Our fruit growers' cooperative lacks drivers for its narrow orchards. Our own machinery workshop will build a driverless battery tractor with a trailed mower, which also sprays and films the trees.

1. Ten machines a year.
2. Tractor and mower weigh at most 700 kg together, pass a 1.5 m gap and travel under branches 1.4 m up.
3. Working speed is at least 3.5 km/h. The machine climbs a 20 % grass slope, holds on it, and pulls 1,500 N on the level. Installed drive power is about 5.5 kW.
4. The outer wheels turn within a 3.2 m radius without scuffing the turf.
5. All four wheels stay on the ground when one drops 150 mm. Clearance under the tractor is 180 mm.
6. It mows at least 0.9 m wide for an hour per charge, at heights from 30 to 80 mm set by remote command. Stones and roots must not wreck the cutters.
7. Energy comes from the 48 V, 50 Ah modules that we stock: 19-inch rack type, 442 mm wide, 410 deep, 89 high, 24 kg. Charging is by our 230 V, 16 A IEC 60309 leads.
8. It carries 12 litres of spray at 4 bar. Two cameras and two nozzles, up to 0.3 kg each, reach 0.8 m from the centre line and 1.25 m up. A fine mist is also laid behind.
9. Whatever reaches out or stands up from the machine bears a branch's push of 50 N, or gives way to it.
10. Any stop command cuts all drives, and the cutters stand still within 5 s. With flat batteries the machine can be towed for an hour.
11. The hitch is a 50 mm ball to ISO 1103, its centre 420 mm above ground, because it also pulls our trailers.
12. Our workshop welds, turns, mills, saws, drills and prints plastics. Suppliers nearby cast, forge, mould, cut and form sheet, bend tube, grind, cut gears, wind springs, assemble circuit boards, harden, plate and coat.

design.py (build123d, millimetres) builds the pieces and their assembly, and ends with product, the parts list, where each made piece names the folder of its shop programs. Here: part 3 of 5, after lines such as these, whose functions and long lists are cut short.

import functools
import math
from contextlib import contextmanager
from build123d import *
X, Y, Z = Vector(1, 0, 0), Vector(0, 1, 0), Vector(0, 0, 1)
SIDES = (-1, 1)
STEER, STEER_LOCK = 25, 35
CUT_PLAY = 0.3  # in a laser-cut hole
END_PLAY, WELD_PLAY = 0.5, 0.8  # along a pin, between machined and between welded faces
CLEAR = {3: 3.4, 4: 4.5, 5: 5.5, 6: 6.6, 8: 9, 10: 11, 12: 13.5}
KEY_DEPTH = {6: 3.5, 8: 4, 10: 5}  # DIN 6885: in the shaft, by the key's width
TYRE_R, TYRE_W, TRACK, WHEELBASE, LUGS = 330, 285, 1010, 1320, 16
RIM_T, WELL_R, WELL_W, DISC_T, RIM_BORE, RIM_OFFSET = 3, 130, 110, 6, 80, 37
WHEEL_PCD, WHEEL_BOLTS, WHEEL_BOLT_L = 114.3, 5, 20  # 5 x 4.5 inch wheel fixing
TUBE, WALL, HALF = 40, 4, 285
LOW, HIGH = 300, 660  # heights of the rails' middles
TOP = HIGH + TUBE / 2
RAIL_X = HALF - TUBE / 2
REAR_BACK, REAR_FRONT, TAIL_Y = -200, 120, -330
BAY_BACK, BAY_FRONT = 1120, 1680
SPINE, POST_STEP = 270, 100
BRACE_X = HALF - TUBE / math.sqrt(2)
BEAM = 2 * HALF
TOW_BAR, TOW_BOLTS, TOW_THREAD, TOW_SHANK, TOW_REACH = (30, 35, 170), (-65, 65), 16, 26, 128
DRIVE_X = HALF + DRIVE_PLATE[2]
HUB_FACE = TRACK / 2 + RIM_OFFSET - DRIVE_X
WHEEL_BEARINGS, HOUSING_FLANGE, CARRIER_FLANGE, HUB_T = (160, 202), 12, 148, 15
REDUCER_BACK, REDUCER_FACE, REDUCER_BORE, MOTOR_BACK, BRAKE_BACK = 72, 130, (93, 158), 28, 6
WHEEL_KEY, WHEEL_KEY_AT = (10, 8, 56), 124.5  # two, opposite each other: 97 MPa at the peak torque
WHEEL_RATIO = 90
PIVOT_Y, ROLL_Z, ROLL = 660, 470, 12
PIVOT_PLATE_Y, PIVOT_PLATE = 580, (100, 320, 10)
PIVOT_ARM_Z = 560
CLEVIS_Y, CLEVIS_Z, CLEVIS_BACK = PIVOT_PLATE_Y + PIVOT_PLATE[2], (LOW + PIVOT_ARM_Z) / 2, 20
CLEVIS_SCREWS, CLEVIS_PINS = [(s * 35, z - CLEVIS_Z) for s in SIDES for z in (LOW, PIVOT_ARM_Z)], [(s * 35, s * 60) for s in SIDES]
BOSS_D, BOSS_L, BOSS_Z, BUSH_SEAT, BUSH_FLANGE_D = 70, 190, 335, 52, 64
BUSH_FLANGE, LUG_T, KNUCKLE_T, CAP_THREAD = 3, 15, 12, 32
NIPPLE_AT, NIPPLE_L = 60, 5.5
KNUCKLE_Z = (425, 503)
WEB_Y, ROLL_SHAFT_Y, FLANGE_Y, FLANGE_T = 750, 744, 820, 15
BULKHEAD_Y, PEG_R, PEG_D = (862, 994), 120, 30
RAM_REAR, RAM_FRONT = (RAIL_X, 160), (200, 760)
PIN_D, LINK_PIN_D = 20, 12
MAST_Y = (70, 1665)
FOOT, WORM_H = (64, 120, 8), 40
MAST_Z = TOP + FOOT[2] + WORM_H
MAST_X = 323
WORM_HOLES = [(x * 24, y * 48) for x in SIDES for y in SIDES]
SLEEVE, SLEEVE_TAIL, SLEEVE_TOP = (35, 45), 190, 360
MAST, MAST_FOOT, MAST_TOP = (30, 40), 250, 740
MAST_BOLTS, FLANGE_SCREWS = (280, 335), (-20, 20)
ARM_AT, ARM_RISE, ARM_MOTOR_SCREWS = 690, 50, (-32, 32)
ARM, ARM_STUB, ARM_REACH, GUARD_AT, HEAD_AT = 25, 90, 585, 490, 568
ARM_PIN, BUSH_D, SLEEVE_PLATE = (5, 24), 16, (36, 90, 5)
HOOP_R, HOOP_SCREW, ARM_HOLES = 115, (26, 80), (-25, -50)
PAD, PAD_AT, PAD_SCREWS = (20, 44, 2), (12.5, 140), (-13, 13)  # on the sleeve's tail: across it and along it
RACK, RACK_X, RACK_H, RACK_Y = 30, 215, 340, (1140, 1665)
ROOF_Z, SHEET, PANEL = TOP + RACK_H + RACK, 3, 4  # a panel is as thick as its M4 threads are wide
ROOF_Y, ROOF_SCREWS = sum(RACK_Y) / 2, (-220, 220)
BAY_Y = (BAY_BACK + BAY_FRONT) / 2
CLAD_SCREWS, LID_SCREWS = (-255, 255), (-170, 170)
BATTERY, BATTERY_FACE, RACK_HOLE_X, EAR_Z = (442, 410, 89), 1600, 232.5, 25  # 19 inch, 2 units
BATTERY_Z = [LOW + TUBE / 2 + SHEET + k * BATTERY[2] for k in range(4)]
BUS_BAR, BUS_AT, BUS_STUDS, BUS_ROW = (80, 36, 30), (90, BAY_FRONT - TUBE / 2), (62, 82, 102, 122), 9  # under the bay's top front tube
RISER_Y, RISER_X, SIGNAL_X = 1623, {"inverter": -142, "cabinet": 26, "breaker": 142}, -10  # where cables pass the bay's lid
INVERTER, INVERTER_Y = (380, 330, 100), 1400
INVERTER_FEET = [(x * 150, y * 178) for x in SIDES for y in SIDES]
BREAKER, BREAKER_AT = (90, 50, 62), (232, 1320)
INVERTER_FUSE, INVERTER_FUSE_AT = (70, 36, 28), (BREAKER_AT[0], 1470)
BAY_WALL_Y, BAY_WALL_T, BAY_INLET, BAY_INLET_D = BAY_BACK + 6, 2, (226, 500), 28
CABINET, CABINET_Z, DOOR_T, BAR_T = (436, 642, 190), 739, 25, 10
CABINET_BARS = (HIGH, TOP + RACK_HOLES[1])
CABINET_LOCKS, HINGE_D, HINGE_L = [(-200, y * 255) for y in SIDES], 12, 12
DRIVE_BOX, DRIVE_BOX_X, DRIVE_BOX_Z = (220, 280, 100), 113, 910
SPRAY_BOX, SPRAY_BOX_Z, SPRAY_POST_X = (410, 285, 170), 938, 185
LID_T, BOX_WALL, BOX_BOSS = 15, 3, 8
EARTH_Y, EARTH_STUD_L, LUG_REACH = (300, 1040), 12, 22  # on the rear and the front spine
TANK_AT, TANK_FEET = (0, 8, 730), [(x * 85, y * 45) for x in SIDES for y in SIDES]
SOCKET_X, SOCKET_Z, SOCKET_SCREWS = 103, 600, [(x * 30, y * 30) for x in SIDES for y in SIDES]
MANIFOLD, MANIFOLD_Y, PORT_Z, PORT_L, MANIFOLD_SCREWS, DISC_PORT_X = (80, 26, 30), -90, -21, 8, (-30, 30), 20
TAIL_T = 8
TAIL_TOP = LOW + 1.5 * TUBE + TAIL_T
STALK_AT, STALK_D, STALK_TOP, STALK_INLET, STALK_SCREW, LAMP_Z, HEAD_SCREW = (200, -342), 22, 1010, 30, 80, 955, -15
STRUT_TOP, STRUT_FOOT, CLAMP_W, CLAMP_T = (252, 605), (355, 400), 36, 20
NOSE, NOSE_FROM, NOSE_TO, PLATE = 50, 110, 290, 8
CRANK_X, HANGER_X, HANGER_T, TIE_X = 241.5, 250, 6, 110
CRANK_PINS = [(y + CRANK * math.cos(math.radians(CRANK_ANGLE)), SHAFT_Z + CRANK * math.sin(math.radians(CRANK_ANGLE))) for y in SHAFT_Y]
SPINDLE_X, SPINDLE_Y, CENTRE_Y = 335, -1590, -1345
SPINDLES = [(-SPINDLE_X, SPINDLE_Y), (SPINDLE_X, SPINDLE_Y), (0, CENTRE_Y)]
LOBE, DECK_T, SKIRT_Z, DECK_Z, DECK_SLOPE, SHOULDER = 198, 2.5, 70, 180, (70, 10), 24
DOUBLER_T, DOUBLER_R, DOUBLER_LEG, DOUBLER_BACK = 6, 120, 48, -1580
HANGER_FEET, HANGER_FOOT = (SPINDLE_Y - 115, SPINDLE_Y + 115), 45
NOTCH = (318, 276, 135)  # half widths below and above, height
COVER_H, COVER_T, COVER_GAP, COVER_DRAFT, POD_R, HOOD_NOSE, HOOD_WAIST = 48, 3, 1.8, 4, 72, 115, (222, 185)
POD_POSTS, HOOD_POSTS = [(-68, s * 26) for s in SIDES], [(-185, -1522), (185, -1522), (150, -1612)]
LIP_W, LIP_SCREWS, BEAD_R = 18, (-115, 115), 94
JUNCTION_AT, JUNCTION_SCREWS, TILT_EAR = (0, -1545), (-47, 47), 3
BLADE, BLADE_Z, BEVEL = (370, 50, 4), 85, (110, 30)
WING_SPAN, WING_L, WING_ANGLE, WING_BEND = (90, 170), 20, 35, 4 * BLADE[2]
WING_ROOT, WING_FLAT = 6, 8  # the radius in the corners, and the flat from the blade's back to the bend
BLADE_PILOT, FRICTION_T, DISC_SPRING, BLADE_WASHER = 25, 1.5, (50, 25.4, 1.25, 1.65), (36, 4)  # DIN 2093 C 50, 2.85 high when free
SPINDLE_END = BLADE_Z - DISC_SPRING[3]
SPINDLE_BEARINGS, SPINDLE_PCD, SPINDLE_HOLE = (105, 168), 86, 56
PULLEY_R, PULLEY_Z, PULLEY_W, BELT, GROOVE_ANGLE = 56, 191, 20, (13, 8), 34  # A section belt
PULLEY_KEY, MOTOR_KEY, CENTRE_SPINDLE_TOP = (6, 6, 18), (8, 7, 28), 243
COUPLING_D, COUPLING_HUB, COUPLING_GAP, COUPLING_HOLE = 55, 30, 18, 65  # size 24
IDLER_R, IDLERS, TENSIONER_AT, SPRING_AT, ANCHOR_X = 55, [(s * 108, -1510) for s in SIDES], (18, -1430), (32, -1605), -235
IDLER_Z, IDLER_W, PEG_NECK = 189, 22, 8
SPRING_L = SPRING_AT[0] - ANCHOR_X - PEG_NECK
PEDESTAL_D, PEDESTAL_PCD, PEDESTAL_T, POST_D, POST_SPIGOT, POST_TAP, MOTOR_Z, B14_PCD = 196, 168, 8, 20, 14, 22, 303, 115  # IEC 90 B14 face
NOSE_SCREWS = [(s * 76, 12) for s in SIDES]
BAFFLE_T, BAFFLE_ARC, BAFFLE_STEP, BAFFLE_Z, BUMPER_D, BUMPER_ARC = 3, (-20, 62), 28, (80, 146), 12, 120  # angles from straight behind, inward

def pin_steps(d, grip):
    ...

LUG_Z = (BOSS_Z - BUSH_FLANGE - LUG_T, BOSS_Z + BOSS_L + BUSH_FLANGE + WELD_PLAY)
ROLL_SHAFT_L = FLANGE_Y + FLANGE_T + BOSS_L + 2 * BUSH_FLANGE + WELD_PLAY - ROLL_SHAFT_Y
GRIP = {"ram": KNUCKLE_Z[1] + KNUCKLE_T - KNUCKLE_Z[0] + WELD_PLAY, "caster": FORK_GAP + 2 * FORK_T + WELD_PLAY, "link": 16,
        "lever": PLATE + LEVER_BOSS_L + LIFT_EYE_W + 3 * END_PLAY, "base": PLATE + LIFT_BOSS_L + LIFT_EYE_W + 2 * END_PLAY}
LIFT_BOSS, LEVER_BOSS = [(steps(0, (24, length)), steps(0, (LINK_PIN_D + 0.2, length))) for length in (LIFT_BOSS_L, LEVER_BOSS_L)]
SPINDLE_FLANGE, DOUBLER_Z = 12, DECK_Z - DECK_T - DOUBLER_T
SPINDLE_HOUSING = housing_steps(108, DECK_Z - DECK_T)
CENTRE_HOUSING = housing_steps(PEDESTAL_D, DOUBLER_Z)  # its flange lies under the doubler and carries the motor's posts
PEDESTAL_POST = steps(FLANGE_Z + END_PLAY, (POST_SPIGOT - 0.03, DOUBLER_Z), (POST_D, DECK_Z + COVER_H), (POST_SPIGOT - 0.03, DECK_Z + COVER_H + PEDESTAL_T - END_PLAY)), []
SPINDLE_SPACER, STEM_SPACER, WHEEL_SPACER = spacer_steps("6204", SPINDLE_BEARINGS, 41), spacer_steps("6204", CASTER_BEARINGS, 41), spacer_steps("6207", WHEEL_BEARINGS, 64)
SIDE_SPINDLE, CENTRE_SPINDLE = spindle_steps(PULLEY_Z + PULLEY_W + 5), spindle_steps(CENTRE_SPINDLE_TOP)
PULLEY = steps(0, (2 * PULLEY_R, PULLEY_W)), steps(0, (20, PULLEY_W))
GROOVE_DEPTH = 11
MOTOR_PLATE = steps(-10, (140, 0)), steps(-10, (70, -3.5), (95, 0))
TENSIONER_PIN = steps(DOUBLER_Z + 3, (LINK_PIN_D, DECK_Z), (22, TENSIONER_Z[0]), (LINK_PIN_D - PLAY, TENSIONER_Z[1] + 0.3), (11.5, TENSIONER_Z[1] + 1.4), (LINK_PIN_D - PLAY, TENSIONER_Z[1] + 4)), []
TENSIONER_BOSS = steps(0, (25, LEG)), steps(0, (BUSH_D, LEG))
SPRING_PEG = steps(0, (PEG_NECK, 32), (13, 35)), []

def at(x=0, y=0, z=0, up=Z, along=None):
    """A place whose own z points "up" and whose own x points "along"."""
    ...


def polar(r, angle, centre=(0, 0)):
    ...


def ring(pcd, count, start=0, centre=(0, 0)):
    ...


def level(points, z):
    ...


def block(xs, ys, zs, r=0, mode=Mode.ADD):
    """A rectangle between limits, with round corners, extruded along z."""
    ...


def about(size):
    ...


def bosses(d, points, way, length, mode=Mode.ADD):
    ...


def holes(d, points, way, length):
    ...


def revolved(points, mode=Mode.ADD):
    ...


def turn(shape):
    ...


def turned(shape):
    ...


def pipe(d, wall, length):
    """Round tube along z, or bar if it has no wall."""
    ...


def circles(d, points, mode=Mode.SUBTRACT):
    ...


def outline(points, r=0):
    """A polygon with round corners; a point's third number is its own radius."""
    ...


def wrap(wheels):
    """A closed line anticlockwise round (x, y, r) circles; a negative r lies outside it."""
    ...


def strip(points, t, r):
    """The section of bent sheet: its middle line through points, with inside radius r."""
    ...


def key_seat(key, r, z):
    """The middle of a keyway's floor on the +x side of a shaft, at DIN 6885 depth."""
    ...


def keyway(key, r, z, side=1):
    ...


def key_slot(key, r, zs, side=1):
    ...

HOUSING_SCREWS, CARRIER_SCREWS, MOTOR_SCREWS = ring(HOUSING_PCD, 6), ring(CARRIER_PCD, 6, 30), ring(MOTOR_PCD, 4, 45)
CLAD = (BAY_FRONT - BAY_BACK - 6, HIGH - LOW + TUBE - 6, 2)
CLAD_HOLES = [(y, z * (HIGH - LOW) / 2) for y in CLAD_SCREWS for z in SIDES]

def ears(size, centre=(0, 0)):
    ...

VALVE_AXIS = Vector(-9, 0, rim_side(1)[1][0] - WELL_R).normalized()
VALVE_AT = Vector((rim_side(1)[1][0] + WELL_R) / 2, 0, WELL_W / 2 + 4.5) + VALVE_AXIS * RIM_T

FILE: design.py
def make_link_pin():
    return turned(pin_steps(LINK_PIN_D, GRIP["link"]))


def make_lever_pin():
    return turned(pin_steps(LINK_PIN_D, GRIP["lever"]))


def make_base_pin():
    return turned(pin_steps(LINK_PIN_D, GRIP["base"]))


def make_lift_boss():
    return turned(LIFT_BOSS)


def make_lever_boss():
    return turned(LEVER_BOSS)


def make_hanger():
    """It stands over the deck's doubler, either side of the belt, and reaches forward to the front crank."""
    (fy, z), (ry, _) = CRANK_PINS
    (back, front), foot, window = HANGER_FEET, HANGER_FOOT, DECK_Z + 38
    with BuildPart() as rail:
        with BuildSketch():
            outline([(back, DECK_Z), (back + foot, DECK_Z), (back + foot, window, 10), (front - foot, window, 10), (front - foot, DECK_Z), (front, DECK_Z), (front + 30, z - 14, 20),
                     (fy + 14, z - 14, 12), (fy + 14, z + 14, 12), (back + 18, z + 16, 16)])
            circles(LINK_PIN_D + 0.2, [(fy, z)])
            with Locations((ry, z)):
                SlotCenterToCenter(6, LINK_PIN_D + 0.2, mode=Mode.SUBTRACT)
        extrude(amount=HANGER_T)
    return rail.part


# Deck

def deck_plan(inset):
    with BuildSketch() as plan:
        with Locations((0, SPINDLE_Y)):
            SlotCenterToCenter(2 * SPINDLE_X, 2 * (LOBE - inset))
        with Locations((0, CENTRE_Y)):
            Circle(LOBE - inset)
        fillet([v for v in plan.vertices() if 1 < abs(v.X) < SPINDLE_X - 1 and SPINDLE_Y < v.Y < CENTRE_Y - 1], 120 + inset)
    return plan.sketch


def deck_form(inset, bottom):
    """The solid under the deck's outer skin, or under a skin that lies further in."""
    top, run = DECK_Z - inset, DECK_SLOPE[0] - 0.9 * inset
    fall = run * DECK_SLOPE[1] / DECK_SLOPE[0]
    with BuildPart() as form:
        extrude(Pos(0, 0, bottom) * deck_plan(inset), amount=top - bottom)
        crown = form.faces().sort_by(Axis.Z)[-1]
        chamfer(crown.edges(), run, fall, reference=crown)
        fillet([e for e in form.edges() if abs(e.bounding_box().min.Z - top + fall) < 0.01 and e.bounding_box().size.Z < 0.01], SHOULDER - inset)
    return form.part


NOTCH_LINE = [(-NOTCH[0], SKIRT_Z), (-NOTCH[1], NOTCH[2]), (NOTCH[1], NOTCH[2]), (NOTCH[0], SKIRT_Z)]
PEDESTAL_POSTS, POST_HOLE = ring(PEDESTAL_PCD, 3, 90), POST_D + 3  # all outside the belt
SPINDLE_SCREWS = [p for centre in SPINDLES for p in ring(SPINDLE_PCD, 4, 45, centre)]


def make_deck_shell():
    """A mower factory's spare part. The holes for the posts and the tensioner's pin are drilled into it by hand."""
    with BuildPart() as deck:
        add(deck_form(0, SKIRT_Z))
        for s in SIDES:
            with BuildSketch(Plane.XY.offset(SKIRT_Z)):  # the edge is turned out round both lobes
                with Locations((s * SPINDLE_X, SPINDLE_Y)):
                    Circle(LOBE + 9)
                with Locations((0, SPINDLE_Y)):
                    Rectangle(2 * SPINDLE_X + 17, 3 * LOBE, mode=Mode.SUBTRACT)
            extrude(amount=DECK_T)
            with BuildSketch(Plane((s * SPINDLE_X, SPINDLE_Y, DECK_Z), x_dir=Y * -s, z_dir=X * s)):  # a bead round each pod
                with Locations((BEAD_R, 0)):
                    Ellipse(11, 2 * DECK_T - 0.5)
            revolve(axis=Axis((s * SPINDLE_X, SPINDLE_Y, 0), Z), revolution_arc=180)
        add(deck_form(DECK_T, SKIRT_Z - 10), mode=Mode.SUBTRACT)
        with BuildSketch(Plane.XZ.offset(LOBE - SPINDLE_Y - 10)):
            Polygon(*NOTCH_LINE, align=None)
        extrude(amount=20, mode=Mode.SUBTRACT)
        holes(SPINDLE_HOLE, level(SPINDLES, DECK_Z), -Z, DECK_T)
        holes(CLEAR[8], level(SPINDLE_SCREWS, DECK_Z), -Z, DECK_T)
        holes(LINK_PIN_D + CUT_PLAY, [(*TENSIONER_AT, DECK_Z)], -Z, DECK_T)
        holes(POST_HOLE, [(x, y + CENTRE_Y, DECK_Z) for x, y in PEDESTAL_POSTS], -Z, DECK_T)
    return deck.part


def make_deck_doubler():
    """A cross member under the deck's crown, welded all round: it carries the motor and backs all four feet of the hangers."""
    (inner, outer), back, front = (HANGER_X + d for d in about(DOUBLER_LEG)), SPINDLE_Y - DOUBLER_R, SPINDLE_Y + DOUBLER_R
    right = [(inner, DOUBLER_BACK, 60), (inner, back, 8), (outer, back, 8), (outer, front, 8), (DOUBLER_R, front, 90), (DOUBLER_R, CENTRE_Y)]
    with BuildPart() as plate:
        with BuildSketch():
            outline(right + [(-p[0], *p[1:]) for p in right[::-1]])
            circles(2 * DOUBLER_R, [SPINDLES[2]], Mode.ADD)
            circles(SPINDLE_HOLE, [SPINDLES[2]])
            circles(CLEAR[8], ring(SPINDLE_PCD, 4, 45, SPINDLES[2]))
            circles(LINK_PIN_D + CUT_PLAY, [TENSIONER_AT])
            circles(POST_HOLE, [(x, y + CENTRE_Y) for x, y in PEDESTAL_POSTS])
        extrude(amount=DOUBLER_T)
    return plate.part


LIP_LINE = [(-SPINDLE_X - 8, SKIRT_Z + 3), (-NOTCH[0] - 2, SKIRT_Z + 3), (-NOTCH[1] - 2, NOTCH[2] + 3), (NOTCH[1] + 2, NOTCH[2] + 3), (NOTCH[0] + 2, SKIRT_Z + 3), (SPINDLE_X + 8, SKIRT_Z + 3)]


def make_deck_lip():
    with BuildPart() as lip:
        extrude(Plane.XZ * strip(LIP_LINE, SHEET, SHEET), amount=LIP_W)
        holes(CLEAR[5], [(x, -LIP_W / 2, LIP_LINE[2][1] - SHEET) for x in LIP_SCREWS], Z, 2 * SHEET)
    return lip.part


BAFFLE_R = LOBE - DECK_T - BAFFLE_T


def roof_height(y):
    """The deck's underside behind the outer spindles, y from their axes, less the gap of a weld."""
    return DECK_Z - DECK_T - max(0, -y - LOBE + DECK_SLOPE[0] + 2) * DECK_SLOPE[1] / DECK_SLOPE[0]


def baffle(side):
    """Its outer end is welded to the skirt, and its taller inner end to the roof."""
    with BuildPart() as wall:
        for start, top in ((BAFFLE_ARC[0], BAFFLE_Z[1]), (BAFFLE_STEP, DECK_Z)):
            with BuildSketch(Plane((0, 0, BAFFLE_Z[0]), x_dir=(*polar(1, -90 - side * start), 0), z_dir=(*polar(1, -180 - side * start), 0))):
                with Locations((BAFFLE_R, 0)):
                    Rectangle(BAFFLE_T, top - BAFFLE_Z[0], align=Align.MIN)
            revolve(axis=Axis((0, 0, 0), Z * -side), revolution_arc=BAFFLE_ARC[1] - start)
        with BuildSketch(Plane.YZ):
            Polygon(*[(y, roof_height(y)) for y in (-LOBE, DECK_SLOPE[0] + 2 - LOBE, 0)], (0, DECK_Z + 1), (-LOBE, DECK_Z + 1), align=None)
        extrude(amount=LOBE, both=True, mode=Mode.SUBTRACT)
    return wall.part


def make_left_baffle():
    return baffle(-1)


def make_right_baffle():
    return baffle(1)


BUMPER_R = LOBE + BUMPER_D / 2


def make_bumper():
    with BuildPart() as rod:
        with BuildSketch(Plane.XZ):
            circles(BUMPER_D, [(BUMPER_R, 0)], Mode.ADD)
        revolve(axis=Axis.Z, revolution_arc=BUMPER_ARC)
    return rod.part


def cover_form(plan, inset, bottom):
    """The solid under a belt cover's skin; plan(inset) is its outline on the deck."""
    with BuildPart() as form:
        extrude(Pos(0, 0, bottom) * plan(inset + bottom * math.tan(math.radians(COVER_DRAFT))), amount=COVER_H - inset - bottom, taper=COVER_DRAFT)
        fillet(form.faces().sort_by(Axis.Z)[-1].edges(), 18 - inset)
    return form.part


def pod_plan(inset):
    with BuildSketch() as plan:
        with Locations((-60, 0)):
            SlotCenterToCenter(120, 2 * (POD_R - inset))
    return plan.sketch

def hood_plan(inset):
    end, nose = HANGER_X + 50, CENTRE_Y - SPINDLE_Y + HOOD_NOSE
    right = [(end, -POD_R, 40), (end, POD_R, 40), (HOOD_WAIST[0], POD_R, 40), (HOOD_NOSE, HOOD_WAIST[1], 60), (HOOD_NOSE, nose, HOOD_NOSE - 10)]
    with BuildSketch() as plan:
        outline(right + [(-x, y, r) for x, y, r in right[::-1]])
        if inset:
            offset(amount=-inset)
    return plan.sketch


POD_END = HANGER_X + HANGER_T / 2 + 1 - SPINDLE_X
HOOD_END = HANGER_X - HANGER_T / 2 - 1


def make_belt_pod():
    with BuildPart() as pod:
        add(cover_form(pod_plan, 0, COVER_GAP))
        add(cover_form(pod_plan, COVER_T, -1), mode=Mode.SUBTRACT)
        split(bisect_by=Plane.YZ.offset(POD_END))
        holes(CLEAR[5], level(POD_POSTS, COVER_H), -Z, COVER_T + 1)
    return pod.part


def hood(ys):
    add(cover_form(hood_plan, 0, COVER_GAP))
    add(cover_form(hood_plan, COVER_T, -1), mode=Mode.SUBTRACT)
    block(about(2 * HOOD_END), ys, (-1, COVER_H + 1), mode=Mode.INTERSECT)


MOTOR_Y = CENTRE_Y - SPINDLE_Y
HOOD_SEAM = MOTOR_Y - PEDESTAL_D / 2 - 2


def make_belt_hood():
    """It stands clear of the pedestal: with the deck down, it is lifted and drawn out behind."""
    with BuildPart() as cover:
        hood((-2 * POD_R, HOOD_SEAM - 0.5))
        holes(CLEAR[5], [(x, y - SPINDLE_Y, COVER_H) for x, y in HOOD_POSTS], -Z, COVER_T)
        holes(CLEAR[4], [(x, JUNCTION_AT[1] - SPINDLE_Y, COVER_H) for x in (0, *JUNCTION_SCREWS)], -Z, COVER_T)
    return cover.part


def make_hood_nose():
    """It hangs under the pedestal, and comes off with the motor."""
    on_top = lambda points: [(x, y + MOTOR_Y, COVER_H) for x, y in points]
    with BuildPart() as nose:
        hood((HOOD_SEAM + 0.5, MOTOR_Y + HOOD_NOSE))
        for d, points in ((COUPLING_HOLE, [(0, 0)]), (POST_D + 2, PEDESTAL_POSTS), (CLEAR[5], NOSE_SCREWS)):
            holes(d, on_top(points), -Z, 2 * COVER_T)
    return nose.part


def tapped_post(d, height, thread, depth):
    with BuildPart() as post:
        add(pipe(d, 0, height))
        holes(thread, [(0, 0, height)], -Z, depth)
    return post.part


def make_cover_post():
    return tapped_post(12, COVER_H - COVER_T, 5, 16)


def make_pedestal_post():
    with BuildPart() as post:
        turn(PEDESTAL_POST)
        holes(8, [(0, 0, PEDESTAL_POST[0][0][1])], Z, POST_TAP)
        holes(8, [(0, 0, PEDESTAL_POST[0][-1][2])], -Z, POST_TAP)
    return post.part


def make_idler_boss():
    return tapped_post(28, IDLER_Z - DECK_Z, 8, IDLER_Z - DECK_Z)


def make_spindle_housing():
    with BuildPart() as housing:
        turn(SPINDLE_HOUSING)
        holes(8, level(ring(SPINDLE_PCD, 4, 45), DECK_Z - DECK_T), -Z, SPINDLE_FLANGE)
    return housing.part


def make_centre_housing():
    with BuildPart() as housing:
        turn(CENTRE_HOUSING)
        holes(8, level(ring(SPINDLE_PCD, 4, 45), DOUBLER_Z), -Z, SPINDLE_FLANGE)
        holes(POST_SPIGOT, level(PEDESTAL_POSTS, DOUBLER_Z), -Z, SPINDLE_FLANGE)
    return housing.part


def make_spindle_spacer():
    return turned(SPINDLE_SPACER)


PULLEY_KEY_AT, COUPLING_KEY_AT = PULLEY_Z + PULLEY_W / 2 - 0.5, CENTRE_SPINDLE_TOP - 13


def spindle(shape, keys):
    with BuildPart() as shaft:
        turn(shape)
        holes(10, [(0, 0, SPINDLE_END)], Z, 22)
        for z in keys:
            keyway(PULLEY_KEY, 10, z)
    return shaft.part


def make_side_spindle():
    return spindle(SIDE_SPINDLE, [PULLEY_KEY_AT])


def make_centre_spindle():
    return spindle(CENTRE_SPINDLE, [PULLEY_KEY_AT, COUPLING_KEY_AT])


def vee(depth):
    """Half the width of the belt's groove at a depth."""
    return BELT[0] / 2 - depth * math.tan(math.radians(GROOVE_ANGLE / 2))


def make_pulley():
    with BuildPart() as pulley:
        turn(PULLEY)
        revolved([(PULLEY_R - depth, PULLEY_W / 2 + s * vee(depth)) for depth, s in ((-1, -1), (-1, 1), (GROOVE_DEPTH, 1), (GROOVE_DEPTH, -1))], Mode.SUBTRACT)
        key_slot(PULLEY_KEY, 10, (0, PULLEY_W))
    return pulley.part


def blade_plan(reach):
    """The bar with its wings laid flat, as far as reach from its middle line."""
    length, w, _ = BLADE
    with BuildSketch() as plan:
        Rectangle(length, w)
        Circle(length / 2, mode=Mode.INTERSECT)
        with Locations(*[(s * sum(WING_SPAN) / 2, s * reach / 2) for s in SIDES]):
            Rectangle(WING_SPAN[1] - WING_SPAN[0], reach)
        fillet([plan.vertices().sort_by_distance((s * x, s * w / 2, 0))[0] for s in SIDES for x in WING_SPAN], WING_ROOT)
        circles(BLADE_PILOT + 0.2, [(0, 0)])
    return plan.sketch


def make_blade():
    """It cuts clockwise, seen from above, and a wing behind each edge lifts the grass and throws it out."""
    length, w, t = BLADE
    run, setback = t / math.tan(math.radians(BEVEL[1])), (WING_BEND + t / 2) * math.tan(math.radians(WING_ANGLE / 2))
    corner = (w / 2 + WING_FLAT + setback, t / 2)
    with BuildPart() as blade:
        extrude(blade_plan(w / 2 + WING_FLAT), amount=t)
        wing = Plane.YZ.offset(WING_SPAN[0]) * strip([(0, t / 2), corner, polar(setback + WING_L, WING_ANGLE, corner)], t, WING_BEND)
        for s in SIDES:
            extrude(Rot(0, 0, 90 - 90 * s) * wing, amount=WING_SPAN[1] - WING_SPAN[0], dir=X * s)
            with BuildSketch(Plane.YZ.offset(s * length / 2)):
                Polygon((-s * w / 2, 0), (-s * w / 2, t), (-s * (w / 2 - run), t), align=None)
            extrude(amount=BEVEL[0], dir=(-s, 0, 0), mode=Mode.SUBTRACT)
    return blade.part


def make_friction_washer():
    return pipe(64, (64 - DISC_SPRING[1]) / 2, FRICTION_T)


def make_disc_spring():
    """As fitted: its 1550 N let a blade that strikes slip at 15 N m."""
    outer, inner, t, height = DISC_SPRING
    with BuildPart() as spring:
        revolved([(inner / 2, 0), (inner / 2 + 1, 0), (outer / 2, height - t), (outer / 2, height), (outer / 2 - 1, height), (inner / 2, t)])
    return spring.part


def make_blade_washer():
    with BuildPart() as washer:
        with BuildSketch():
            Circle(BLADE_WASHER[0] / 2)
            circles(CLEAR[10], [(0, 0)])
        extrude(amount=BLADE_WASHER[1])
    return washer.part


def make_belt():
    left, right, centre = SPINDLES
    path = wrap([(*left, PULLEY_R), (*right, PULLEY_R), (*IDLERS[1], -IDLER_R), (*centre, PULLEY_R), (*IDLERS[0], -IDLER_R)])
    with BuildPart() as belt:
        with BuildSketch(Plane.YZ):
            Polygon(*[(SPINDLE_Y - PULLEY_R + depth, s * vee(depth)) for depth, s in ((0, -1), (BELT[1], -1), (BELT[1], 1), (0, 1))], align=None)
        sweep(path=path)
    return belt.part


def make_idler_hub():
    return pipe(20, 5.75, IDLER_W)


def make_idler():
    with BuildPart() as wheel:
        revolved([(10.1, 1.5), (IDLER_R + 4, 1.5), (IDLER_R, 3.5), (IDLER_R, IDLER_W - 2.5), (IDLER_R + 4, IDLER_W - 0.5), (10.1, IDLER_W - 0.5)])
    return wheel.part


def make_tensioner_arm():
    idler, peg = [(x - TENSIONER_AT[0], y - TENSIONER_AT[1]) for x, y in (IDLERS[1], SPRING_AT)]
    with BuildPart() as arm:
        with BuildSketch():
            add(Face(wrap([(0, 0, 19), (*peg, 12), (*idler, 15)])))
            circles(TENSIONER_BOSS[0][0][0] + CUT_PLAY, [(0, 0)])
            circles(8, [idler])
            circles(PEG_NECK + 0.2, [peg])
        extrude(amount=PLATE)
    return arm.part


def make_tensioner_boss():
    return turned(TENSIONER_BOSS)


def make_tensioner_pin():
    return turned(TENSIONER_PIN)


def make_spring_peg():
    return turned(SPRING_PEG)


SPRING = dict(wire=2.5, outer=23, active_coils=40, free_length=138)


def make_belt_spring():
    return pipe(SPRING["outer"], SPRING["wire"], SPRING_L)  # its envelope; 140 N give the belt 130 N, and 85 N when it has grown by 2 %


def make_pedestal_base():
    with BuildPart() as base:
        with BuildSketch():
            Circle(PEDESTAL_D / 2)
            circles(COUPLING_HOLE, [(0, 0)])
            circles(POST_SPIGOT, PEDESTAL_POSTS)
            circles(10, ring(B14_PCD, 4))  # for the key to the motor's screws
            circles(5, NOSE_SCREWS)
        extrude(amount=PEDESTAL_T)
    return base.part


PEDESTAL_L = MOTOR_Z - 10 - DECK_Z - COVER_H - PEDESTAL_T


def make_pedestal_tube():
    return pipe(90, 4, PEDESTAL_L)


def make_motor_plate():
    with BuildPart() as plate:
        turn(MOTOR_PLATE)
        holes(CLEAR[8], level(ring(B14_PCD, 4), 0), -Z, 10)
    return plate.part


def make_mower_motor():
    with BuildPart() as motor:
        revolved([(0, -3), (47.48, -3), (47.48, 0), (70, 0), (70, 14), (66, 18), (66, 138), (0, 138)])
        with BuildSketch(Plane.XY.offset(22)):
            with PolarLocations(71, 28):
                Rectangle(14, 4)
        extrude(amount=116)
        block(about(100), (-128, -60), (18, 122), r=8)
        with BuildSketch(Plane.XZ.offset(128)):
            with Locations((0, 70)):
                RectangleRounded(104, 108, 12)
        extrude(amount=14, taper=8)
        bosses(9, [(x * 40, -142, 70 + z * 42) for x in SIDES for z in SIDES], -Y, 3)
        bosses(22, [(50, -100, 50)], X, 20)
        holes(8, level(ring(B14_PCD, 4), 0), Z, 14)
        holes(24.2, [(0, 0, -3)], Z, 23)
        holes(84, [(0, 0, 20)], Z, 102)
        holes(20.2, [(0, 0, 122)], Z, 16)
    return motor.part


def make_mower_brake():
    with BuildPart() as brake:
        bosses(103, [(0, 0, 138)], Z, 42)
        holes(78, [(0, 0, 138)], Z, 8)
        holes(26, [(0, 0, 138)], Z, 42)
    return brake.part


def make_fan_cowl():
    with BuildPart() as cowl:
        revolved([(78, 126), (80, 126), (80, 190), (64, 210), (0, 210), (0, 208), (63, 208), (78, 189)])
        with BuildSketch(Plane.XY.offset(210)):
            with PolarLocations(38, 18):
                Rectangle(34, 5)
        extrude(amount=-2, mode=Mode.SUBTRACT)
    return cowl.part


def make_mower_rotor():
    with BuildPart() as rotor:
        bosses(23.98, [(0, 0, -50)], Z, 72)
        bosses(83, [(0, 0, 20.5)], Z, 101)
        block((10, 12 + MOTOR_KEY[1] - KEY_DEPTH[MOTOR_KEY[0]]), about(MOTOR_KEY[0]), (-42, MOTOR_KEY[2] - 42))
        bosses(20, [(0, 0, 121)], Z, 75)
        bosses(76, [(0, 0, 138.3)], Z, 7.4)  # the brake's disc, and the fan
        bosses(130, [(0, 0, 184)], Z, 12)
    return rotor.part


def jaws(start, length, mode=Mode.ADD):
    """Three claws of 30 degrees."""
    for k in range(3):
        with BuildSketch(Plane((0, 0, 0), x_dir=(*polar(1, start - 15 + 120 * k), 0), z_dir=(*polar(1, start - 105 + 120 * k), 0))) as claw:
            with Locations((14, 0)):
                Rectangle(COUPLING_D / 2 - 14.5, length, align=Align.MIN)
        revolve(claw.sketch, axis=Axis.Z, revolution_arc=30, mode=mode)


def make_coupling_hub(bore, key, side):
    """Its jaws stand on z = 0."""
    with BuildPart() as hub:
        bosses(COUPLING_D, [(0, 0, 0)], -Z, COUPLING_HUB)
        jaws(0, COUPLING_GAP - 1)
        holes(bore, [(0, 0, 0)], -Z, COUPLING_HUB)
        key_slot(key, bore / 2, (-COUPLING_HUB, 0), side)
        holes(6, [(0, 0, -COUPLING_HUB / 2)], Y, COUPLING_D / 2)
    return hub.part


def make_coupling_spider():
    with BuildPart() as spider:
        add(pipe(COUPLING_D - 2, (COUPLING_D - 2 - 25) / 2, COUPLING_GAP - 0.2))
        for start in (0, 60):
            jaws(start, COUPLING_GAP, Mode.SUBTRACT)
    return spider.part


def make_junction_box():
    with BuildPart() as box:
        block(about(80), about(50), (0, 34), r=5)
        block(about(106), about(16), (0, 4), r=5)
        bosses(24, [(-25, 25, 18)], Y, 26)  # the plug that frees the mower's loom
        bosses(14, [(0, 25, 18)], Y, 26)  # that of the tilt switch's lead pulls out if the hitch parts
        holes(CLEAR[4], [(x, 0, 0) for x in JUNCTION_SCREWS], Z, 4)
    return box.part


def make_tilt_switch():
    """It hangs under the belt hood, on the junction box's screws."""
    with BuildPart() as switch:
        block(about(106), about(16), (-TILT_EAR, 0), r=5)
        block(about(40), about(30), (-12, 0), r=4)
        holes(CLEAR[4], [(x, 0, 0) for x in JUNCTION_SCREWS], -Z, TILT_EAR)
    return switch.part


# Assembly: each call of put() places copies, gives them to a body and adds a step to the order.
# Screws in tapped metal get medium thread locker, which is not listed as a join

PLACES, BODIES, JOINS, JOINTS, LOOPS, COUPLES, DRIVES, STOPS, TOOLS, SPRINGS, BENDS, ORDER = {}, {}, [], [], [], [], [], [], [], [], [], []
BENCH = [ORDER]
BESIDE = "in the step before"


class Body:
    """What moves as one, with the frame in which its places are given."""

    def __init__(self, name, frame=Location()):
        self.name, self.frame = name, frame
        BODIES.setdefault(name, [])

    def within(self, place):
        return Body(self.name, self.frame * place)

    def point(self, p):
        return list((self.frame * Pos(Vector(p))).position)

    def way(self, v):
        return list((self.frame * Pos(v.normalized())).position - self.frame.position)

    def route(self, way, travel):
        if isinstance(way, list):
            return {"path": [[round(c * move.length, 3) for c in self.way(move)] for move in way]}
        return {} if way is None else {"from": self.way(way), "travel": travel}

    def put(self, piece, places=Location(), way=None, travel=100, **joins):
        """way: where it comes from, or a list of moves from its place outward. Keywords name the join and the copies that it joins."""
        names = []
        for place in places if isinstance(places, list) else [places]:
            PLACES.setdefault(piece, []).append(self.frame * place)
            names.append(f"{piece}-{len(PLACES[piece])}")
        BODIES[self.name] += names
        if way is BESIDE:
            BENCH[-1][-1]["put"] += names
        elif isinstance(way, str):
            BENCH[-1].append({"put": list(names), "in_place": way})
        else:
            BENCH[-1].append({"put": list(names)} | self.route(way, travel))
        JOINS.extend([name, other, kind] for kind, others in joins.items() for other in (others if isinstance(others, list) else [others]) for name in names)
        return names if isinstance(places, list) else names[0]

    def screws(self, d, length, points, up, kind="Screw", reach=5):
        return self.put(f"{kind} M{d}x{length}", [at(*p, up=up) for p in points], up, length + reach)

    def tucked_screws(self, d, length, points, up, kind="Screw"):
        """A ring of screws behind a flange: each is brought in from the side."""
        for x, y, z in points:
            self.put(f"{kind} M{d}x{length}", at(x, y, z, up=up), [up * (length + 2), Vector(x, y).normalized() * 60])

    def nuts(self, d, points, up):
        return self.put(f"Nut M{d}", [at(*p, up=up) for p in points], up, 25)

    def plug(self, open_tube, p, up, shape="Square", along=None):
        self.put(f"{shape} plug", at(*p, up=up, along=along), up, 20, press=open_tube)

    def hinge_pins(self, points, along, halves):
        """The lid swings on them when its screws are out; it is listed as fixed."""
        self.put("Spring pin", [at(*(Vector(p) - along * HINGE_L), up=along) for p in points], along, 30, press=halves)

    def circlip(self, d, p, up):
        return self.put(f"Circlip {d}", at(*(Vector(p) + up * 0.05), up=up), up, 2 * d + 10)

    def pin(self, piece, d, grip, head, way):
        name = self.put(piece, at(*head, up=way), -way, grip + 10)
        self.circlip(d, Vector(head) + way * grip, way)
        return name

    def bearing(self, shaft, number, z, way, seat):
        """Its outer ring is pressed into the seat; gives the inner ring."""
        self.put(f"Bearing {number} outer", Pos(0, 0, z), way, 50, press=seat)
        return shaft.put(f"Bearing {number} inner", Pos(0, 0, z), BESIDE)

    def bearing_pair(self, shaft, number, places, seat, spacer):
        """One from each end, with the spacer between their inner rings. The far inner ring stands on a sleeve while the shaft is pressed in."""
        first = self.bearing(shaft, number, places[0], -Z, seat)
        shaft.put(spacer, way=Z)
        return [first, self.bearing(shaft, number, places[1], Z, seat)]

    def joint(self, name, p, axis, place=Location(), kind="hinge", **more):
        """A new body of that name on a joint of that name."""
        JOINTS.append({"name": name, "type": kind, "on": self.name, "moves": name, "at": self.point(p), "axis": self.way(axis)} | more)
        return Body(name, self.frame * place)

    def loop(self, other, p, axis, **more):
        LOOPS.append({"between": [self.name, other.name], "at": self.point(p), "axis": self.way(axis)} | more)

    @contextmanager
    def group(self, name, way, travel=0):
        """What is put inside is built aside, and then brought in as one."""
        BENCH.append([])
        yield
        steps_aside = BENCH.pop()
        BENCH[-1] += [{"group": name, "steps": steps_aside}, {"put": ["@" + name]} | self.route(way, travel)]


def drive(body, by, rated, peak, speed, brake=True):
    """The wheels and the blades have spring brakes; on the worm gears and actuators the word stands for self-locking."""
    DRIVES.append({"joint": body.name, "by": by, "rated": rated, "peak": peak, "speed": speed, "brake": brake})


def hand(side):
    return "left" if side < 0 else "right"


def frame_box(body, back, front, rails, post_ys, foremost="Cross tube"):
    """Lower rails are there: cross tubes and posts go between and on them."""
    low = [body.put(piece, at(0, y, LOW, up=X), Z, weld=rails) for piece, y in (("Cross tube", back + TUBE / 2), (foremost, front - TUBE / 2))]
    posts = {s: body.put("Frame post", [at(s * RAIL_X, y, LOW + TUBE / 2) for y in post_ys], Z, weld=rail) for s, rail in zip(SIDES, rails)}
    return low, posts


def braces(body, y, z, toward, cross, spine):
    for s in SIDES:
        way = Vector(-s, toward, 0).normalized()
        body.put("Frame brace", at(s * BRACE_X, y, z, up=way, along=Vector(s, toward, 0).normalized()), Z, weld=[cross, spine])


def drive_plates(body, y, rails, posts):
    for s, rail in zip(SIDES, rails):
        body.put("Drive plate", at(s * HALF, y, TYRE_R, up=X * s, along=Y * s), X * s, weld=[rail, *posts[s][1:3]])


def mast_rests(body, piece, rails, back):
    for s, rail in zip(SIDES, rails):
        body.put(piece, at(0, back + (TUBE + s * PLATE) / 2, 0, up=-Y * s, along=X * s), Z, weld=rail)


def earth_point(body, on, p, ways):
    """A welded stud, left bare, with a lug for each earth lead."""
    body.put("Earth stud", at(*p), Z, 20, weld=on)
    for k, way in enumerate(ways):
        body.put("Earth lug", at(*(Vector(p) + Z * k), along=way.cross(Z)), Z, 20)
    body.nuts(6, [Vector(p) + Z * len(ways)], Z)


def build_rear_frame(rear):
    """MAG fillet welds all round."""
    rails = rear.put("Tail rail", [at(s * RAIL_X, TAIL_Y, LOW, up=Y) for s in SIDES])
    low, posts = frame_box(rear, REAR_BACK, REAR_FRONT, rails, (REAR_BACK + TUBE / 2, -POST_STEP, REAR_FRONT - TUBE / 2))
    tops = [rear.put("Frame post", at(s * RAIL_X, REAR_BACK, HIGH, up=Y), Z, weld=posts[s]) for s in SIDES]
    high = [rear.put("Cross tube", at(0, y, HIGH, up=X), Z, weld=tops) for y in (REAR_BACK + TUBE / 2, REAR_FRONT - TUBE / 2)]
    keel = rear.put("Long spine", at(0, REAR_FRONT, LOW, up=Y), Y, weld=low[1])
    braces(rear, REAR_FRONT, LOW, 1, low[1], keel)
    post = rear.put("Frame post", at(0, REAR_FRONT + SPINE - TUBE / 2, LOW + TUBE / 2), Z, weld=keel)
    spine = rear.put("Short spine", at(0, REAR_FRONT, HIGH, up=Y), Z, weld=[high[1], post])
    braces(rear, REAR_FRONT, HIGH, 1, high[1], spine)
    arm = rear.put("Pivot arm", at(0, REAR_FRONT + SPINE, PIVOT_ARM_Z, up=Y), Y, weld=post)
    plate = rear.put("Pivot plate", at(0, PIVOT_PLATE_Y, CLEVIS_Z, up=Y), Y, weld=[keel, arm])
    earth_point(rear, spine, (0, EARTH_Y[0], TOP), [Y])
    rear.put("Ram lug", [at(*RAM_REAR, z) for z in KNUCKLE_Z], Y, weld=posts[1][2])
    drive_plates(rear, 0, rails, posts)
    beam = rear.put("Tail beam", at(-BEAM / 2, TAIL_Y + TUBE / 2, LOW + TUBE, up=X), Z, weld=rails)
    tail = rear.put("Tail plate", Pos(0, 0, TAIL_TOP - TAIL_T), Z, weld=beam)
    rear.put("Stalk socket", [at(s * STALK_AT[0], STALK_AT[1], TAIL_TOP) for s in SIDES], Z, weld=tail)
    rear.put("Strut lug", [at(s * STRUT_FOOT[0], STALK_AT[1] - CLAMP_W / 2 + PLATE, STRUT_FOOT[1], up=-Y) for s in SIDES], Z, weld=tail)
    rear.put("Socket plate", at(0, REAR_BACK, SOCKET_Z, up=-Y), -Y, weld=[posts[s][0] for s in SIDES])
    for s, rail in zip(SIDES, tops):
        rear.put("Mast foot", at(s * RAIL_X, MAST_Y[0], TOP), Z, weld=rail)
    rear.put("Box post", [at(s * SPRAY_POST_X, REAR_FRONT - RACK / 2, TOP) for s in SIDES], Z, weld=high[1])
    rear.put("Tank tray", way=Z, weld=high)
    mast_rests(rear, "Rear rest", tops, REAR_BACK)
    for s, rail, top in zip(SIDES, rails, tops):
        rear.plug(rail, (s * RAIL_X, TAIL_Y, LOW), -Y)
        rear.plug(top, (s * RAIL_X, REAR_BACK, HIGH), -Y)
        rear.plug(beam, (s * BEAM / 2, TAIL_Y + TUBE / 2, LOW + TUBE), X * s)
    return plate


def build_front_frame(front):
    rail_at = lambda s, z: at(s * RAIL_X, BAY_Y, z, up=-Y * s, along=X * s)
    rails = front.put("Bay rail", [rail_at(s, LOW) for s in SIDES])
    low, posts = frame_box(front, BAY_BACK, BAY_FRONT, rails, (BAY_BACK + TUBE / 2, WHEELBASE - POST_STEP, WHEELBASE + POST_STEP, BAY_FRONT - TUBE / 2), "Tow beam")
    front.put("Battery floor", at(0, 0, LOW + TUBE / 2), Z, weld=low)
    wall = front.put("Bay wall", at(0, BAY_WALL_Y + BAY_WALL_T, 0, up=-Y), Z, 400, weld=[low[0], *(posts[s][0] for s in SIDES)])
    tops = [front.put("Bay rail", rail_at(s, HIGH), Z, weld=posts[s]) for s in SIDES]
    high = [front.put(piece, at(0, y, HIGH, up=X), Z, weld=tops) for piece, y in (("Cross tube", BAY_BACK + TUBE / 2), ("Bus beam", BUS_AT[1]))]
    JOINS.append([wall, high[0], "weld"])
    mast_rests(front, "Front rest", tops, BAY_BACK)
    for s, rail, top in zip(SIDES, rails, tops):
        front.put("Rack strip", at(0, BATTERY_FACE - 3 + 3 * s, 0, up=-Y * s, along=X * s), Z, 420, weld=[rail, top])
    keel = front.put("Short spine", at(0, BAY_BACK, LOW, up=-Y), -Y, weld=low[0])
    braces(front, BAY_BACK, LOW, -1, low[0], keel)
    boss_y = FLANGE_Y + FLANGE_T + BUSH_FLANGE
    with front.group("roll housing", Z, 100):  # welded and bored by itself; its seams to the frame lie 115 mm from the boss
        walls = front.put("Bulkhead", [at(0, y + 10, ROLL_Z, up=-Y) for y in BULKHEAD_Y], weld=keel)
        boss = front.put("Pivot boss", at(0, boss_y, ROLL_Z, up=Y), -Y, 200, weld=walls)
    spine = front.put("Short spine", at(0, BAY_BACK, HIGH, up=-Y), Z, weld=[high[0], *walls])
    braces(front, BAY_BACK, HIGH, -1, high[0], spine)
    peg = front.put("Roll peg", at(0, FLANGE_Y, ROLL_Z + PEG_R, up=Y), -Y, 220, weld=walls)
    earth_point(front, spine, (0, EARTH_Y[1], TOP), [-Y, Y])
    drive_plates(front, WHEELBASE, rails, posts)
    for s, top in zip(SIDES, tops):
        front.put("Mast foot", at(s * RAIL_X, MAST_Y[1], TOP), Z, weld=top)
    behind = front.put("Box post", [at(s * RACK_X, RACK_Y[0], TOP) for s in SIDES], Z, weld=high[0])
    ahead = front.put("Rack post", [at(s * RACK_X, RACK_Y[1], TOP, along=-X) for s in SIDES], Z, weld=high[1])
    for s, *ends in zip(SIDES, behind, ahead):
        front.put("Roof rail", at(s * RACK_X, ROOF_Y, ROOF_Z - RACK / 2, up=-Y), Z, weld=ends)
    front.put("Rack wall", at(0, RACK_Y[0] - RACK / 2 - PANEL, DRIVE_BOX_Z, up=Y), -Y, weld=behind)
    for z, on in zip(CABINET_BARS, (high[1], ahead)):
        front.put("Cabinet bar", at(0, BAY_FRONT, z, up=Y), Y, weld=on)
    for s, rail, top in zip(SIDES, rails, tops):
        front.plug(rail, (s * RAIL_X, BAY_FRONT, LOW), Y)
        front.plug(top, (s * RAIL_X, BAY_FRONT, HIGH), Y)
    front.put("Grease nipple", at(-BOSS_D / 2, boss_y + NIPPLE_AT, ROLL_Z, up=-X), -X, 20)
    front.put("Pivot bush", at(0, boss_y, ROLL_Z, up=-Y), -Y, 60, press=boss)
    front.put("Pivot bush", at(0, boss_y + BOSS_L, ROLL_Z, up=Y), [Y * 45, X * 350], press=boss)
    return peg


def ram_length(angle):
    return math.dist(RAM_REAR, ram_eye(angle))


def ram_swing(angle):
    """The ram's direction, seen from the knuckle."""
    x, y = ram_eye(angle)
    return math.degrees(math.atan2(RAM_REAR[1] - y, RAM_REAR[0] - x)) - angle


def ram_eye(angle):
    x, y = RAM_FRONT[0], RAM_FRONT[1] - PIVOT_Y
    return polar(math.hypot(x, y), math.degrees(math.atan2(y, x)) + angle, (0, PIVOT_Y))


def build_knuckle(knuckle):
    with knuckle.group("knuckle", Y, 150):
        boss = knuckle.put("Pivot boss", at(0, PIVOT_Y, BOSS_Z))
        plates = [knuckle.put("Knuckle plate", at(0, PIVOT_Y, KNUCKLE_Z[0]), Z, 120, weld=boss)]
        web = knuckle.put("Knuckle web", at(0, WEB_Y, ROLL_Z, up=Y), Z, weld=plates[0])
        shaft = knuckle.put("Roll shaft", at(0, ROLL_SHAFT_Y, ROLL_Z, up=Y), Y, weld=web)
        plates.append(knuckle.put("Knuckle plate", at(0, PIVOT_Y, KNUCKLE_Z[1]), Z, weld=[boss, web]))
        fork = knuckle.put("Knuckle flange", at(0, FLANGE_Y + FLANGE_T, ROLL_Z, up=-Y), Y, 250, weld=[shaft, *plates])
        knuckle.put("Grease nipple", at(-BOSS_D / 2, PIVOT_Y, BOSS_Z + NIPPLE_AT, up=-X), -X, 20)
        knuckle.put("Pivot bush", at(0, PIVOT_Y, BOSS_Z, up=-Z), -Z, 60, press=boss)
        knuckle.put("Pivot bush", at(0, PIVOT_Y, BOSS_Z + BOSS_L), Z, 60, press=boss)
    return fork


def build_pivot(rear, plate):
    """The knuckle is pinned into its clevis on the bench. It turns on the kingpin, and the front frame rolls on the knuckle's shaft."""
    knuckle = rear.joint("steering", (0, PIVOT_Y, ROLL_Z), Z, Pos(0, PIVOT_Y) * Rot(0, 0, STEER) * Pos(0, -PIVOT_Y), range=[-STEER_LOCK - STEER, STEER_LOCK - STEER])
    joint = rear.within(at(0, CLEVIS_Y, CLEVIS_Z, up=Y))
    with rear.group("clevis", Y, 60):
        back = joint.put("Clevis back")
        for lug, z in zip(("Lower lug", "Upper lug"), LUG_Z):
            rear.put(lug, at(0, PIVOT_Y, z), Y, weld=back)
        fork = build_knuckle(knuckle)
        rear.put("Kingpin", at(0, PIVOT_Y, LUG_Z[1] + LUG_T + WELD_PLAY, up=-Z), Z, 250)
        rear.put("Pin cap", at(0, PIVOT_Y, LUG_Z[0], up=-Z), -Z, 30)
        rear.screws(12, 30, [(0, PIVOT_Y, LUG_Z[0] - PLATE)], -Z, "Bolt")
    joint.put("Spring pin", [Pos(*p, -PIVOT_PLATE[2]) for p in CLEVIS_PINS], -Z, 30, press=[plate, back])
    joint.screws(10, 30, level(CLEVIS_SCREWS, -PIVOT_PLATE[2]), -Z)
    front = knuckle.joint("frame roll", (0, FLANGE_Y, ROLL_Z), Y, range=[-ROLL, ROLL], holds_by="load")  # free: the ground sets it
    with front.group("front frame", Y, 250):
        peg = build_front_frame(front)
    STOPS.extend({"joint": front.name, "at": s * ROLL, "between": [peg, fork]} for s in SIDES)
    end = ROLL_SHAFT_Y + ROLL_SHAFT_L
    knuckle.put("Pin cap", at(0, end, ROLL_Z, up=Y), Y, 30)
    knuckle.screws(12, 30, [(0, end + PLATE, ROLL_Z)], Y, "Bolt")
    eye = Vector(*ram_eye(STEER), ROLL_Z)
    line = (Vector(*RAM_REAR, ROLL_Z) - eye).normalized()
    case = Body(knuckle.name).joint("ram swing", eye, Z, at(*eye, up=line, along=Z.cross(line)), range=[round(ram_swing(s * STEER_LOCK) - ram_swing(STEER), 1) - s for s in SIDES[::-1]])
    rod = case.joint("steering ram", (0, 0, 0), Z, kind="slide", range=[round(ram_length(s * STEER_LOCK) - ram_length(STEER), 1) for s in SIDES])
    drive(rod, [case.put("Ram case", way=X), rod.put("Ram rod", Pos(0, 0, ram_length(STEER)), BESIDE)], 6000, 7000, 25)
    rod.loop(rear, (0, 0, ram_length(STEER)), Y)
    for body, p in ((rear, RAM_REAR), (knuckle, RAM_FRONT)):
        body.pin("Ram pin", PIN_D, GRIP["ram"], (*p, KNUCKLE_Z[1] + KNUCKLE_T), -Z)
    return case, front


def build_wheel(frame, name, side, y):
    """Motor, planetary reducer and a shaft on two bearings, in a housing that stands inside the rim."""
    fixed = frame.within(at(side * DRIVE_X, y, TYRE_R, up=X * side))
    wheel = fixed.joint(name + " wheel", (0, 0, HUB_FACE), Z * -side)
    rotor = fixed.joint(name + " rotor", (0, 0, MOTOR_BACK), Z * -side)
    with fixed.group(name + " drive", Z, 60):
        carrier = fixed.put("Bearing carrier")
        rings = fixed.bearing_pair(wheel, "6207", WHEEL_BEARINGS, carrier, "Wheel spacer")
        fixed.put("Shaft seal", Pos(0, 0, WHEEL_BEARINGS[1] + 18.5), Z, 30, press=carrier)
        wheel.put("Wheel shaft", way=Z, travel=150, press=rings)
        wheel.circlip(35, (0, 0, WHEEL_BEARINGS[0]), -Z)
        for s in SIDES:
            wheel.within(at(along=X * s)).put("Wheel key", Pos(key_seat(WHEEL_KEY, 17.5, WHEEL_KEY_AT)), [X * 8, Z * -75])
        fixed.put("Reducer case", way=-Z, travel=75)
        output, sun = wheel.put("Reducer output", way=BESIDE), rotor.put("Reducer input", way=BESIDE)
        fixed.tucked_screws(8, 30, level(ring(WHEEL_PCD, WHEEL_BOLTS), CARRIER_FLANGE), Z)
        motor = [fixed.put("Wheel motor", way=-Z, travel=40), rotor.put("Wheel rotor", way=BESIDE, press=sun)]  # the reducer's collar clamps the shaft on its flat
        fixed.put("Wheel brake", way=BESIDE)
        fixed.put("Wheel encoder", way=BESIDE)
        fixed.screws(5, 55, level(MOTOR_SCREWS, MOTOR_BACK), -Z)
        fixed.put("Drive housing", way=-Z, travel=150)
        fixed.screws(6, 25, level(CARRIER_SCREWS, CARRIER_FLANGE), Z)
    fixed.screws(8, 20, level(HOUSING_SCREWS, HOUSING_FLANGE), Z)
    rim = wheel.within(Pos(0, 0, HUB_FACE - RIM_OFFSET))
    rim.put("Rim", way=Z, travel=200)
    rim.put("Valve", at(*VALVE_AT, up=VALVE_AXIS, along=Y), BESIDE)
    tyre = Body(wheel.name, frame.frame).put("Tyre", at(side * TRACK / 2, y, TYRE_R, up=X), BESIDE)
    wheel.put("Wheel bolt", [Pos(*p, HUB_FACE + DISC_T) for p in ring(WHEEL_PCD, WHEEL_BOLTS)], Z, WHEEL_BOLT_L + 5)
    COUPLES.append({"follows": rotor.name, "drive": wheel.name, "ratio": WHEEL_RATIO, "between": [sun, output], "unit": True})
    drive(wheel, motor, 180, 350, 200)
    return [wheel.name, tyre]

def build_mast(frame, name, side, y, splay, camera):
    """A worm gear motor folds the mast, and a gear motor under its head swings the arm; each gives way by its slip clutch."""
    foot = frame.within(Pos(side * RAIL_X, y, MAST_Z))
    mast = frame.joint(name + " mast", (side * MAST_X, y, MAST_Z), -X, Pos(side * MAST_X, y, MAST_Z), range=[0, 90])
    out, inner = X * side, -side * SLEEVE[0] / 2
    worm = [foot.put("Worm case", way=Z), mast.put("Worm output", at(side * (RAIL_X - MAST_X), up=out), BESIDE)]
    foot.put("Worm motor", way=BESIDE)
    foot.put("Worm encoder", way=BESIDE)
    foot.screws(5, 12, level(WORM_HOLES, 5 - WORM_H), Z)
    sleeve = mast.put("Mast sleeve", at(up=-Y, along=out), out, 30)
    mast.put("Sleeve plate", at(inner + 2 * side, up=out, along=Z), Y, SLEEVE_TAIL + 60)
    mast.screws(6, 16, [(inner + (2 + SLEEVE_PLATE[2]) * side, d, 0) for d in FLANGE_SCREWS], out, reach=20)
    pad = mast.within(at(-inner, PAD_AT[1], -PAD_AT[0], up=out, along=Z))
    pad.put("Sleeve pad", way=Z, travel=20)
    pad.screws(3, 10, [(0, y, PAD[2]) for y in PAD_SCREWS], Z)
    for d in PAD_SCREWS:  # through the sleeve's open tail
        mast.put("Nut M3", at(-inner - 2 * side, PAD_AT[1] + d, -PAD_AT[0], up=-out), [out * -8, Y * 80])
    mast.plug(sleeve, (0, SLEEVE_TAIL, 0), Y, "Sleeve")
    with mast.group(mast.name, -Y, 130):
        pole = mast.put("Mast", at(up=-Y))
        mast.put("Arm bush", Pos(0, -ARM_AT, MAST[1] / 2), Z, 50, press=pole)
        mast.plug(pole, (0, -MAST_TOP, 0), -Y, "Mast")
        mast.put("Mast spacer", [at(0, -d, 0, up=X) for d in MAST_BOLTS], X, 40)
    mast.screws(6, 45, [(-inner, -d, 0) for d in MAST_BOLTS], out)
    mast.nuts(6, [(inner, -d, 0) for d in MAST_BOLTS], -out)
    arm = mast.joint(name + " arm", (0, -ARM_AT, ARM_RISE), Z * -side, Pos(0, -ARM_AT, ARM_RISE) * Rot(0, 0, -side * splay), range=[0 if camera else -splay, 90 - splay])  # the hoop stops short of the mast
    motor = [mast.put("Arm motor", at(0, -ARM_AT, -MAST[1] / 2, along=Y), -Z, 90), arm.put("Arm shaft", at(0, 0, -ARM_RISE - MAST[1] / 2, along=out), BESIDE)]
    mast.screws(4, 10, [(0, d - ARM_AT, 2 - MAST[1] / 2) for d in ARM_MOTOR_SCREWS], Z, reach=MAST[1])
    with arm.group(arm.name, Z, 50):
        bar = arm.put("Arm", at(up=Y, along=out))
        hub = arm.put("Arm hub", at(along=out), -Z, 40, weld=bar)
        if camera:
            arm.put("Guard", at(0, GUARD_AT, 0, up=Y, along=out), Y, 130)
            arm.screws(5, 50, [(-side * 20, GUARD_AT, 0)], -out)
            arm.nuts(5, [(side * 20, GUARD_AT, 0)], out)
            for s in SIDES:
                arm.screws(4, 30, [(side * HOOP_SCREW[0], GUARD_AT + HOOP_SCREW[1], s * (HOOP_R + 3))], Z * s)
                arm.put("Nut M4", at(side * HOOP_SCREW[0], GUARD_AT + HOOP_SCREW[1], s * (HOOP_R - 16), up=Z * -s), Z * -s, 15)
            head = arm.put("Camera", at(side * ARM / 2, HEAD_AT, 0, up=out, along=Y), Y, 60)
            arm.put("Camera glass", at(side * ARM / 2, HEAD_AT, 0, up=out, along=Y), BESIDE, glue=head)
        else:
            head = arm.put("Nozzle", at(side * ARM / 2, HEAD_AT, 0, up=out, along=Y * side), out, 30)
        arm.screws(6, 16, [(side * (ARM / 2 - 2), HEAD_AT, 0)], -out, reach=ARM)
        for y, way in ((ARM_REACH, Y), (-ARM_STUB, -Y)):
            arm.plug(bar, (0, y, 0), way, "Arm")
    arm.put("Spring pin", at(-side * ARM_PIN[1] / 2, up=out), out, 30, press=[hub, motor[1]])
    drive(mast, worm, 20, 30, 15)
    drive(arm, motor, 8, 12, 30)
    TOOLS.append({"on": head, "at": arm.point((side * 40, HEAD_AT, 0)), "payload_kg": 0.3})
    return mast, arm


def mount_units(box, units, screw):
    for name, (size, centre) in units.items():
        box.put(name.removeprefix("Second ").capitalize(), Pos(*centre, BOX_BOSS + PANEL), Z, 200)
        box.screws(4, screw, level(ears(size, centre), BOX_BOSS + PANEL + 3), Z, reach=190)


CABINET_PLACE = at(0, BAY_FRONT + BAR_T, CABINET_Z, up=Y, along=-X)
SPRAY_BOX_PLACE = at(0, REAR_FRONT, SPRAY_BOX_Z, up=Y, along=-X)
MANIFOLD_PLACE = Pos(0, MANIFOLD_Y, TANK_AT[2] - SHEET)
DRIVE_BOX_PLACES = {s: at(s * DRIVE_BOX_X, RACK_Y[0] - RACK / 2 - PANEL, DRIVE_BOX_Z, up=-Y, along=X * -s) for s in SIDES}


def build_bay(front):
    front.put("Wall grommet", [at(s * BAY_INLET[0], BAY_WALL_Y, BAY_INLET[1], up=-Y) for s in SIDES], -Y, 20)
    front.put("Blind grommet", at(0, BAY_WALL_Y, ROLL_Z, up=-Y), -Y, 20)
    for z in BATTERY_Z:
        front.put("Battery", at(0, BATTERY_FACE, z), [Z * (TOP + 20 - z), X * 600])
        front.screws(6, 10, [(s * RACK_HOLE_X, BATTERY_FACE + 3, z + EAR_Z) for s in SIDES], Y)
    for s in SIDES:
        panel = front.within(at(s * HALF, BAY_Y, (HIGH + LOW) / 2, up=X * s, along=Y * s))
        panel.put(f"{hand(s).title()} cladding", way=Z, travel=30)
        panel.screws(4, 8, level(CLAD_HOLES, CLAD[2]), Z)
        bar = front.within(at(s * BUS_AT[0], BUS_AT[1], HIGH - TUBE / 2, up=-Z))
        bar.put("Bus bar", way=[Z * 5, Y * -80])
        bar.screws(4, 8, level(ears(BUS_BAR), 3), Z, reach=40)
    front.put("Tow bar", at(0, BAY_FRONT + TOW_BAR[0] / 2, LOW, up=X), Y)
    front.screws(12, 90, [(x, BAY_FRONT + TOW_BAR[0], LOW) for x in TOW_BOLTS], Y, "Bolt")
    front.nuts(12, [(x, BAY_FRONT - TUBE, LOW) for x in TOW_BOLTS], -Y)
    front.put("Tow eye", at(0, BAY_FRONT + TOW_BAR[0], LOW, up=Y), Y, TOW_SHANK + 5)
    deck = TOP + PANEL
    front.put("Bay lid", at(0, BAY_Y, TOP), [Z * 20, X * 600])
    front.screws(4, 8, [(s * RAIL_X, BAY_Y + y, deck) for s in SIDES for y in LID_SCREWS], Z)
    front.put("Lid grommet", [at(x, RISER_Y, deck) for x in RISER_X.values()], Z, 20)
    front.put("Grommet", at(SIGNAL_X, RISER_Y, deck), Z, 20)
    front.put("Inverter", at(0, INVERTER_Y, deck), [Z * 20, X * 600])
    front.put("Inverter cover", at(0, INVERTER_Y, deck), BESIDE)
    front.screws(4, 8, [(x, y + INVERTER_Y, deck + 4) for x, y in INVERTER_FEET], Z)
    for name, size, centre in (("Main breaker", BREAKER, BREAKER_AT), ("Inverter fuse", INVERTER_FUSE, INVERTER_FUSE_AT)):
        unit = front.within(at(*centre, deck, along=Y))
        unit.put(name, way=Z)
        unit.screws(4, 8, level(ears(size), 3), Z, reach=110)
